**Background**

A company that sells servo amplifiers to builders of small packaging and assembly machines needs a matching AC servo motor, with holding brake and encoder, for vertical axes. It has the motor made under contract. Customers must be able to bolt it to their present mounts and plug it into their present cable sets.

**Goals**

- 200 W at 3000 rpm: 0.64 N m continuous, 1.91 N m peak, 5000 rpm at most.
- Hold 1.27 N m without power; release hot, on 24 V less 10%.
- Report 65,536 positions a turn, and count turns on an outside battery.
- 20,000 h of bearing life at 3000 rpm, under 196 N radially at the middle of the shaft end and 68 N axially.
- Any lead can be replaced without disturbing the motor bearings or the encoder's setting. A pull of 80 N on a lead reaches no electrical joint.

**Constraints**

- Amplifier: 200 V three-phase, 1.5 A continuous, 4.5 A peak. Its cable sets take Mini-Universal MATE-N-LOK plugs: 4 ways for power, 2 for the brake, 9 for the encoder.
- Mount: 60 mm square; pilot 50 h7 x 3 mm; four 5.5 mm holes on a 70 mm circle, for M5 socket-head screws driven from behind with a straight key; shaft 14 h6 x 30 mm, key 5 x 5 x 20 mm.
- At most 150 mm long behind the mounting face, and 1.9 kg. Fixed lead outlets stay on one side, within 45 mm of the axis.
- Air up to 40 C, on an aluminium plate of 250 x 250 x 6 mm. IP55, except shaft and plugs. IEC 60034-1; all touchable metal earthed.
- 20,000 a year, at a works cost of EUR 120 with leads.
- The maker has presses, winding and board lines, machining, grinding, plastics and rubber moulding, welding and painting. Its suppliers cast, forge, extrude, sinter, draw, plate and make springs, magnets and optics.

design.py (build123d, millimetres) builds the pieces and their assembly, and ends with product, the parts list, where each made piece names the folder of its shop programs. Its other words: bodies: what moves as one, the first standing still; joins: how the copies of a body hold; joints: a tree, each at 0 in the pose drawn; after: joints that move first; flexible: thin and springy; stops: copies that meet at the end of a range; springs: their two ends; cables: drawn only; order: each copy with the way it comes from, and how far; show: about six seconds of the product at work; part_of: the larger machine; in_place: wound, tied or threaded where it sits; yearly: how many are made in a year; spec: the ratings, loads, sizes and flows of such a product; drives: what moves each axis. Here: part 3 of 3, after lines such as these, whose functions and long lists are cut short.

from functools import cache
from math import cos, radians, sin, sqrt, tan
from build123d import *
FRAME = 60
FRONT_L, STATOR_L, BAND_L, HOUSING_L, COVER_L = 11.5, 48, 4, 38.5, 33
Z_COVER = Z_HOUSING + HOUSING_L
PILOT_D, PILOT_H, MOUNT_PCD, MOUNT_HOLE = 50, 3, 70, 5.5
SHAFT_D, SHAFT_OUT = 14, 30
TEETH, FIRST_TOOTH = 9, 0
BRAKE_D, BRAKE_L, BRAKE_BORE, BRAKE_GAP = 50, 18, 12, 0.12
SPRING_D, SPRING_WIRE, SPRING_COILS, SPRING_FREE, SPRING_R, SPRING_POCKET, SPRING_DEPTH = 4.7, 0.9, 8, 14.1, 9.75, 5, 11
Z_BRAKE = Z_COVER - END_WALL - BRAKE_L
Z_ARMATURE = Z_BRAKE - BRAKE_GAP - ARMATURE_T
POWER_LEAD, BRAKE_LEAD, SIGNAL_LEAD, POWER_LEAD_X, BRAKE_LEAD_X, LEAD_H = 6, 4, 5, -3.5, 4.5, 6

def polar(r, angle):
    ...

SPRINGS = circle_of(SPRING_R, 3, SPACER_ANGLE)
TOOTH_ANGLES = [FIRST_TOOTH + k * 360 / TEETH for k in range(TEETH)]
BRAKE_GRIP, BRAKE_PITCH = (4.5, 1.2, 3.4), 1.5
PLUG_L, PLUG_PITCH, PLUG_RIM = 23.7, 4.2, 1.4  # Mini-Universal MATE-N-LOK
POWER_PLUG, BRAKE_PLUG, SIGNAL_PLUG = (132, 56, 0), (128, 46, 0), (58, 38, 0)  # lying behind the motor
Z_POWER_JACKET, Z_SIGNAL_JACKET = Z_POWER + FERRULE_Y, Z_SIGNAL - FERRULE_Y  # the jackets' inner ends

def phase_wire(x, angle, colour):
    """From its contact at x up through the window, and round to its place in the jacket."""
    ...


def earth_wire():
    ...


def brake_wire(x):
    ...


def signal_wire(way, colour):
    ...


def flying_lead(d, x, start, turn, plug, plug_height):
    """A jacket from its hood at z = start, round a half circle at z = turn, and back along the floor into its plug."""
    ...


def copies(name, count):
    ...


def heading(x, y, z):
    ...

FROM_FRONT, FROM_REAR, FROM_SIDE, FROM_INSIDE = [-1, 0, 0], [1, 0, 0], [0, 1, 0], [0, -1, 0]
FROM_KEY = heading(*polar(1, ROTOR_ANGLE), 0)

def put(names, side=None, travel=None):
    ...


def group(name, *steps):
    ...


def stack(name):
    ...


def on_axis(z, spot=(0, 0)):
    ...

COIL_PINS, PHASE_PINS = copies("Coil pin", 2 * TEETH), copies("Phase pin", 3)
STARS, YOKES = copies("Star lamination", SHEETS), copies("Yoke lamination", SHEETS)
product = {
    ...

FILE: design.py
    "joins": [
        *[[a, b, "glue"] for sheets in (STARS, YOKES) for a, b in zip(sheets, sheets[1:])],  # bonding varnish
        *[[a, b, "press"] for a, b in zip(STARS, YOKES)],
        *[["Stator moulding-1", inside, "overmould"] for inside in [*STARS, *YOKES, *copies("Bobbin", TEETH), *copies("Stator coil", TEETH), "Connection board-1", *COIL_PINS, *PHASE_PINS]],
        *[[a, b, "linked"] for a, b in zip(copies("Stator coil", TEETH), copies("Bobbin", TEETH))],
        *[[a, f"Bobbin-{k // 2 + 1}", "press"] for k, a in enumerate(COIL_PINS)],
        *[[a, f"Stator coil-{k // 2 + 1}", "solder"] for k, a in enumerate(COIL_PINS)],
        *[[a, "Connection board-1", "solder"] for a in COIL_PINS + PHASE_PINS],
        *[[a, "Terminal board-1", "solder"] for a in [*PHASE_PINS, "Phase socket-1"]],
        ["Phase plug-1", "Phase socket-1", "press"],  # held by its latches
        ["Rating label-1", "Stator moulding-1", "glue"],
        *[[a, "Shaft-1", "glue"] for a in ("Ring magnet-1", "Brake hub-1")],  # the hub is keyed as well
        *[[a, "Shaft-1", "press"] for a in ("Shaft key-1", "Hub key-1", "Front bearing inner-1", "Rear bearing inner-1")],
        ["Circlip-1", "Shaft-1", "snap"],
        *[["Dowel-1", a, "press"] for a in [*YOKES, "Rear bracket-1"]],  # it springs against the bare edge of every sheet, and the bracket's bare hole
        ["Phase bush-1", "Rear bracket-1", "press"],
        ["Brake coil-1", "Brake bobbin-1", "linked"],
        *[[a, "Brake body-1", "glue"] for a in ("Brake bobbin-1", "Coil socket-1")],  # potted
        ["Coil socket-1", "Brake coil-1", "solder"],
        # A jig holds the front bearing flush with the base while the adhesive cures, so that the wave washer loads the pair back to back.
        *[[a, "Encoder hub-1", "glue"] for a in copies("Encoder bearing inner", 2)],
        *[[a, "Encoder base-1", "glue"] for a in copies("Encoder bearing outer", 2)],
        ["Code disc-1", "Encoder hub-1", "glue"],
        *[[a, "Encoder base-1", "press"] for a in copies("Detector dowel", 2)],
        ["Detector board-1", "Encoder base-1", "glue"],
        ["Photo array-1", "Detector board-1", "solder"],
        ["Slit mask-1", "Photo array-1", "glue"],  # set true to the board's dowel holes
        ["Board header-1", "Detector board-1", "solder"],  # its six pins carry the detector's supply and signals
        *[[a, "Main board-1", "solder"] for a in ("Board header-1", "Emitter-1", "Board socket-1", "Battery socket-1")],
        ["Dust patch-1", "Main board-1", "glue"],
        *[[f"{a} plug-1", f"{a} socket-1", "press"] for a in ("Board", "Coil")],  # held by their friction locks
        *[[f"{a} grommet-1", f"{b} hood-1", "press"] for a, b in (("Power", "Power"), ("Brake", "Power"), ("Signal", "Signal"))],
    ],
    "joints": [
        {"name": "shaft", "type": "hinge", "on": "frame", "moves": "rotor", "at": on_axis(0), "axis": [1, 0, 0], "after": {"brake": BRAKE_GAP}},
        {"name": "brake", "type": "slide", "on": "frame", "moves": "armature", "at": on_axis(Z_ARMATURE), "axis": [1, 0, 0], "range": [0, BRAKE_GAP]},
    ],
    "stops": [
        {"joint": "brake", "at": 0, "between": ["Armature-1", "Friction disc-1"]},
        {"joint": "brake", "at": BRAKE_GAP, "between": ["Armature-1", "Brake body-1"]},
    ],
    "springs": [{"copy": name, "from": ["frame", on_axis(Z_BRAKE + SPRING_DEPTH, p)], "to": ["armature", on_axis(Z_BRAKE - BRAKE_GAP, p)]}
                for name, p in zip(copies("Brake spring", 3), SPRINGS)],
    "drives": [{"joint": "shaft", "by": ["Star lamination-30", "Ring magnet-1"], "rated": 0.64, "peak": 1.91, "speed": 30000, "brake": True}],
    # Motor rail: the amplifier's 200 V three-phase output, 1.5 A rated and 4.5 A peak; power plug, power lead, U V W of 0.5 mm2, phase plug and socket,
    # terminal board, phase pins, connection board, coil pins, nine coils.
    # Earth: power plug, power lead, ring lug on the brake housing; on through bare joint faces and bolts to the brackets, and through the spring pin to the core.
    # Brake rail: 24 V 0.33 A from the cabinet's brake relay; brake plug, brake lead, coil plug and socket, brake coil.
    # Encoder rail: 5 V 80 mA from the amplifier, and a 3.6 V battery for the turn count; signal plug, signal lead, board socket, main board, load switch, header, detector.
    # While a signal lead is changed, a 3.6 V cell in the battery socket keeps the turn count; each battery feeds the main board through its own diode.
    # The amplifier limits the current and trips on overload, and the cabinet fuses the brake rail: the motor has no fuse of its own.
    # Stop: the cabinet's button takes the amplifier's output away and opens the brake relay, and the springs apply the brake.
    "cables": [
        *[phase_wire(*place) for place in ((-3, 270, "red plastic"), (-1, 90, "white plastic"), (1, 0, "black plastic"))],
        earth_wire(),
        *[brake_wire(side * BRAKE_PITCH / 2) for side in (-1, 1)],
        *[signal_wire(k, f"{colour} plastic") for k, colour in enumerate(("red", "black", "blue", "white", "orange", "brown", "green"))],
        flying_lead(POWER_LEAD, POWER_LEAD_X, Z_POWER_JACKET, 22, POWER_PLUG, 2 * PLUG_PITCH + PLUG_RIM),
        flying_lead(BRAKE_LEAD, BRAKE_LEAD_X, Z_POWER_JACKET, 24, BRAKE_PLUG, 2 * PLUG_PITCH + PLUG_RIM),
        flying_lead(SIGNAL_LEAD, 0, Z_SIGNAL_JACKET, 126, SIGNAL_PLUG, 3 * PLUG_PITCH + PLUG_RIM),
    ],
    "order": [
        group("star", *stack("Star lamination")),
        group("yoke", *stack("Yoke lamination")),
        *[group(f"pole {k}", put(f"Bobbin-{k}"), put(COIL_PINS[2 * k - 2:2 * k], FROM_REAR, 10), {**put(f"Stator coil-{k}"), "in_place": "wound"}) for k in range(1, TEETH + 1)],
        group("connection board", put("Connection board-1"), put(PHASE_PINS, FROM_REAR, 10)),
        group("stator", put("@star"),
              *[put(f"@pole {k + 1}", heading(*polar(1, a), 0), 15) for k, a in enumerate(TOOTH_ANGLES)],
              put("@yoke", FROM_FRONT, 45), put("@connection board", FROM_REAR, 10),
              put("Stator moulding-1", FROM_REAR, 60),  # not pushed on, but moulded in place
              put("Dowel-1", FROM_REAR, 55)),
        group("rotor", put("Shaft-1"), put("Ring magnet-1", FROM_FRONT, 85), put(["Front bearing inner-1", "Front bearing outer-1"], FROM_FRONT, 45)),
        group("rear end", put("Rear bracket-1"), put("Phase bush-1", FROM_REAR, 15),
              put(["Rear bearing inner-1", "Rear bearing outer-1"], FROM_REAR, 15),
              put("Clamp plate-1", FROM_REAR, 10), put(copies("Clamp screw", 3), FROM_REAR, 15), put("O-ring-3", FROM_REAR, 10)),
        group("terminal board", put("Terminal board-1"), put("Phase socket-1", FROM_REAR, 10)),
        group("brake coil", put("Brake bobbin-1"), {**put("Brake coil-1"), "in_place": "wound"}, put("Coil socket-1", FROM_SIDE, 10)),
        group("brake", put("Brake body-1"), put("@brake coil", FROM_FRONT, 20), put(copies("Brake spring", 3), FROM_FRONT, 15),
              put("Armature-1", FROM_FRONT, 10), put(copies("Brake spacer", 3), FROM_FRONT, 10), put("Friction disc-1", FROM_FRONT, 10),
              put("Fixed plate-1", FROM_FRONT, 10), put(copies("Plate screw", 3), FROM_FRONT, 20)),
        group("housing", put("Brake housing-1"), put("@brake", FROM_FRONT, 40), put(copies("Brake screw", 3), FROM_REAR, 20), put("O-ring-4", FROM_REAR, 10)),
        group("detector", put("Detector board-1"), put("Photo array-1", FROM_REAR, 10), put("Slit mask-1", FROM_REAR, 10), put("Board header-1", FROM_REAR, 10)),
        group("main board", put("Main board-1"), put(["Board socket-1", "Battery socket-1"], FROM_REAR, 10)),
        group("encoder", put("Encoder base-1"), put(copies("Detector dowel", 2), FROM_REAR, 10),
              put(["Encoder bearing inner-2", "Encoder bearing outer-2"], FROM_FRONT, 15), put("Encoder wave washer-1", FROM_FRONT, 15),
              put(["Encoder bearing inner-1", "Encoder bearing outer-1"], FROM_FRONT, 15), put("Encoder hub-1", FROM_REAR, 30),
              put("Tether-1", FROM_FRONT, 20), put(copies("Tab screw", 2), FROM_FRONT, 25), put("@detector", FROM_REAR, 15),
              put("Code disc-1", FROM_REAR, 15),  # centred under a microscope while the spindle turns, then fixed with light-curing adhesive
              put("Dust ring-1", FROM_REAR, 15),
              put("Emitter-1", FROM_REAR, 15),  # it rests on its pocket's step, and is soldered with the header once the board is screwed down
              put("@main board", FROM_REAR, 15), put(copies("Board screw", 3), FROM_REAR, 25)),
        group("power outlet", put("Power hood-1"), put(["Power ferrule-1", "Brake ferrule-1"], FROM_INSIDE, 15), put(["Power grommet-1", "Brake grommet-1"], FROM_FRONT, 10)),
        group("signal outlet", put("Signal hood-1"), put("Signal ferrule-1", FROM_INSIDE, 15), put("Signal grommet-1", FROM_REAR, 10)),
        put("@stator"),
        put("O-ring-1", FROM_FRONT, 10),
        put("O-ring-2", FROM_REAR, 10),
        put("@rotor", FROM_FRONT, 105),
        put("Wave washer-1", FROM_FRONT, 35),
        put("Front bracket-1", FROM_FRONT, 50),
        put("@rear end", FROM_REAR, 60),
        put("Circlip-1", FROM_REAR, 50),
        put("@terminal board", FROM_REAR, 45),
        put("Terminal screw-1", FROM_REAR, 45),
        put("Hub key-1", FROM_KEY, 35),
        put("Brake hub-1", FROM_REAR, 45),
        put("@housing", FROM_REAR, 55),  # with the brake released through its socket, and the shaft turned until the spline drops in; no wire crosses this joint
        put(copies("Through bolt", 4), FROM_FRONT, 105),
        put("Heat barrier-1", FROM_REAR, 15),
        put("@encoder", FROM_REAR, 25),
        put("Hub screw-1", FROM_REAR, 35),
        put(copies("Tether screw", 2), FROM_REAR, 35),
        put("Dust patch-1", FROM_REAR, 10),

        put("Board plug-1", FROM_SIDE, 20),
        put("Encoder cover-1", FROM_REAR, 35),
        put(copies("Cover screw", 4), FROM_REAR, 45),
        put(["Power seal-1", "Signal seal-1"], FROM_SIDE, 15),
        put(["Phase plug-1", "Coil plug-1", "Earth lug-1"], FROM_SIDE, 20),  # the hoods are on their leads already, and are pushed back along them meanwhile
        put("Earth washer-1", FROM_SIDE, 10),
        put("Earth screw-1", FROM_SIDE, 15),
        put("@power outlet", FROM_SIDE, 15),
        put("@signal outlet", FROM_SIDE, 15),
        put([*copies("Power hood screw", 2), *copies("Hood tail screw", 2), *copies("Signal hood screw", 2)], FROM_SIDE, 20),
        put("Rating label-1", FROM_SIDE, 10),
        put("Shaft key-1", FROM_KEY, 40),
        put(["Power plug-1", "Brake plug-1", "Signal plug-1"], FROM_SIDE, 40),  # their crimped contacts click in last
    ],
    "show": [
        {"move": {"brake": BRAKE_GAP}, "seconds": 0.4},
        {"move": {"shaft": 90}, "seconds": 0.7},
        {"move": {"shaft": 180}, "seconds": 0.7},
        {"move": {"shaft": 1260}, "seconds": 2, "steady": True},
        {"move": {"shaft": 0}, "seconds": 1.8},
        {"move": {"brake": 0}, "seconds": 0.4},
    ],
    "part_of": "driven machine",
    "spec": {
        "size": [SHAFT_OUT + Z_COVER + COVER_L, None, FRAME], "grams": 1700, "volts": 200, "watts": 200, "ip": 55,
        "mates": [["Front bracket-1", f"PCD {MOUNT_PCD}"]],
        "loads": [{"on": "Shaft-1", "newtons": 196, "way": [0, 0, -1], "at": on_axis(-SHAFT_OUT / 2)},
                  {"on": "Shaft-1", "newtons": 68, "way": [1, 0, 0], "at": on_axis(-SHAFT_OUT)},
                  {"joint": "shaft", "newton_metres": 1.91}],
    },
}
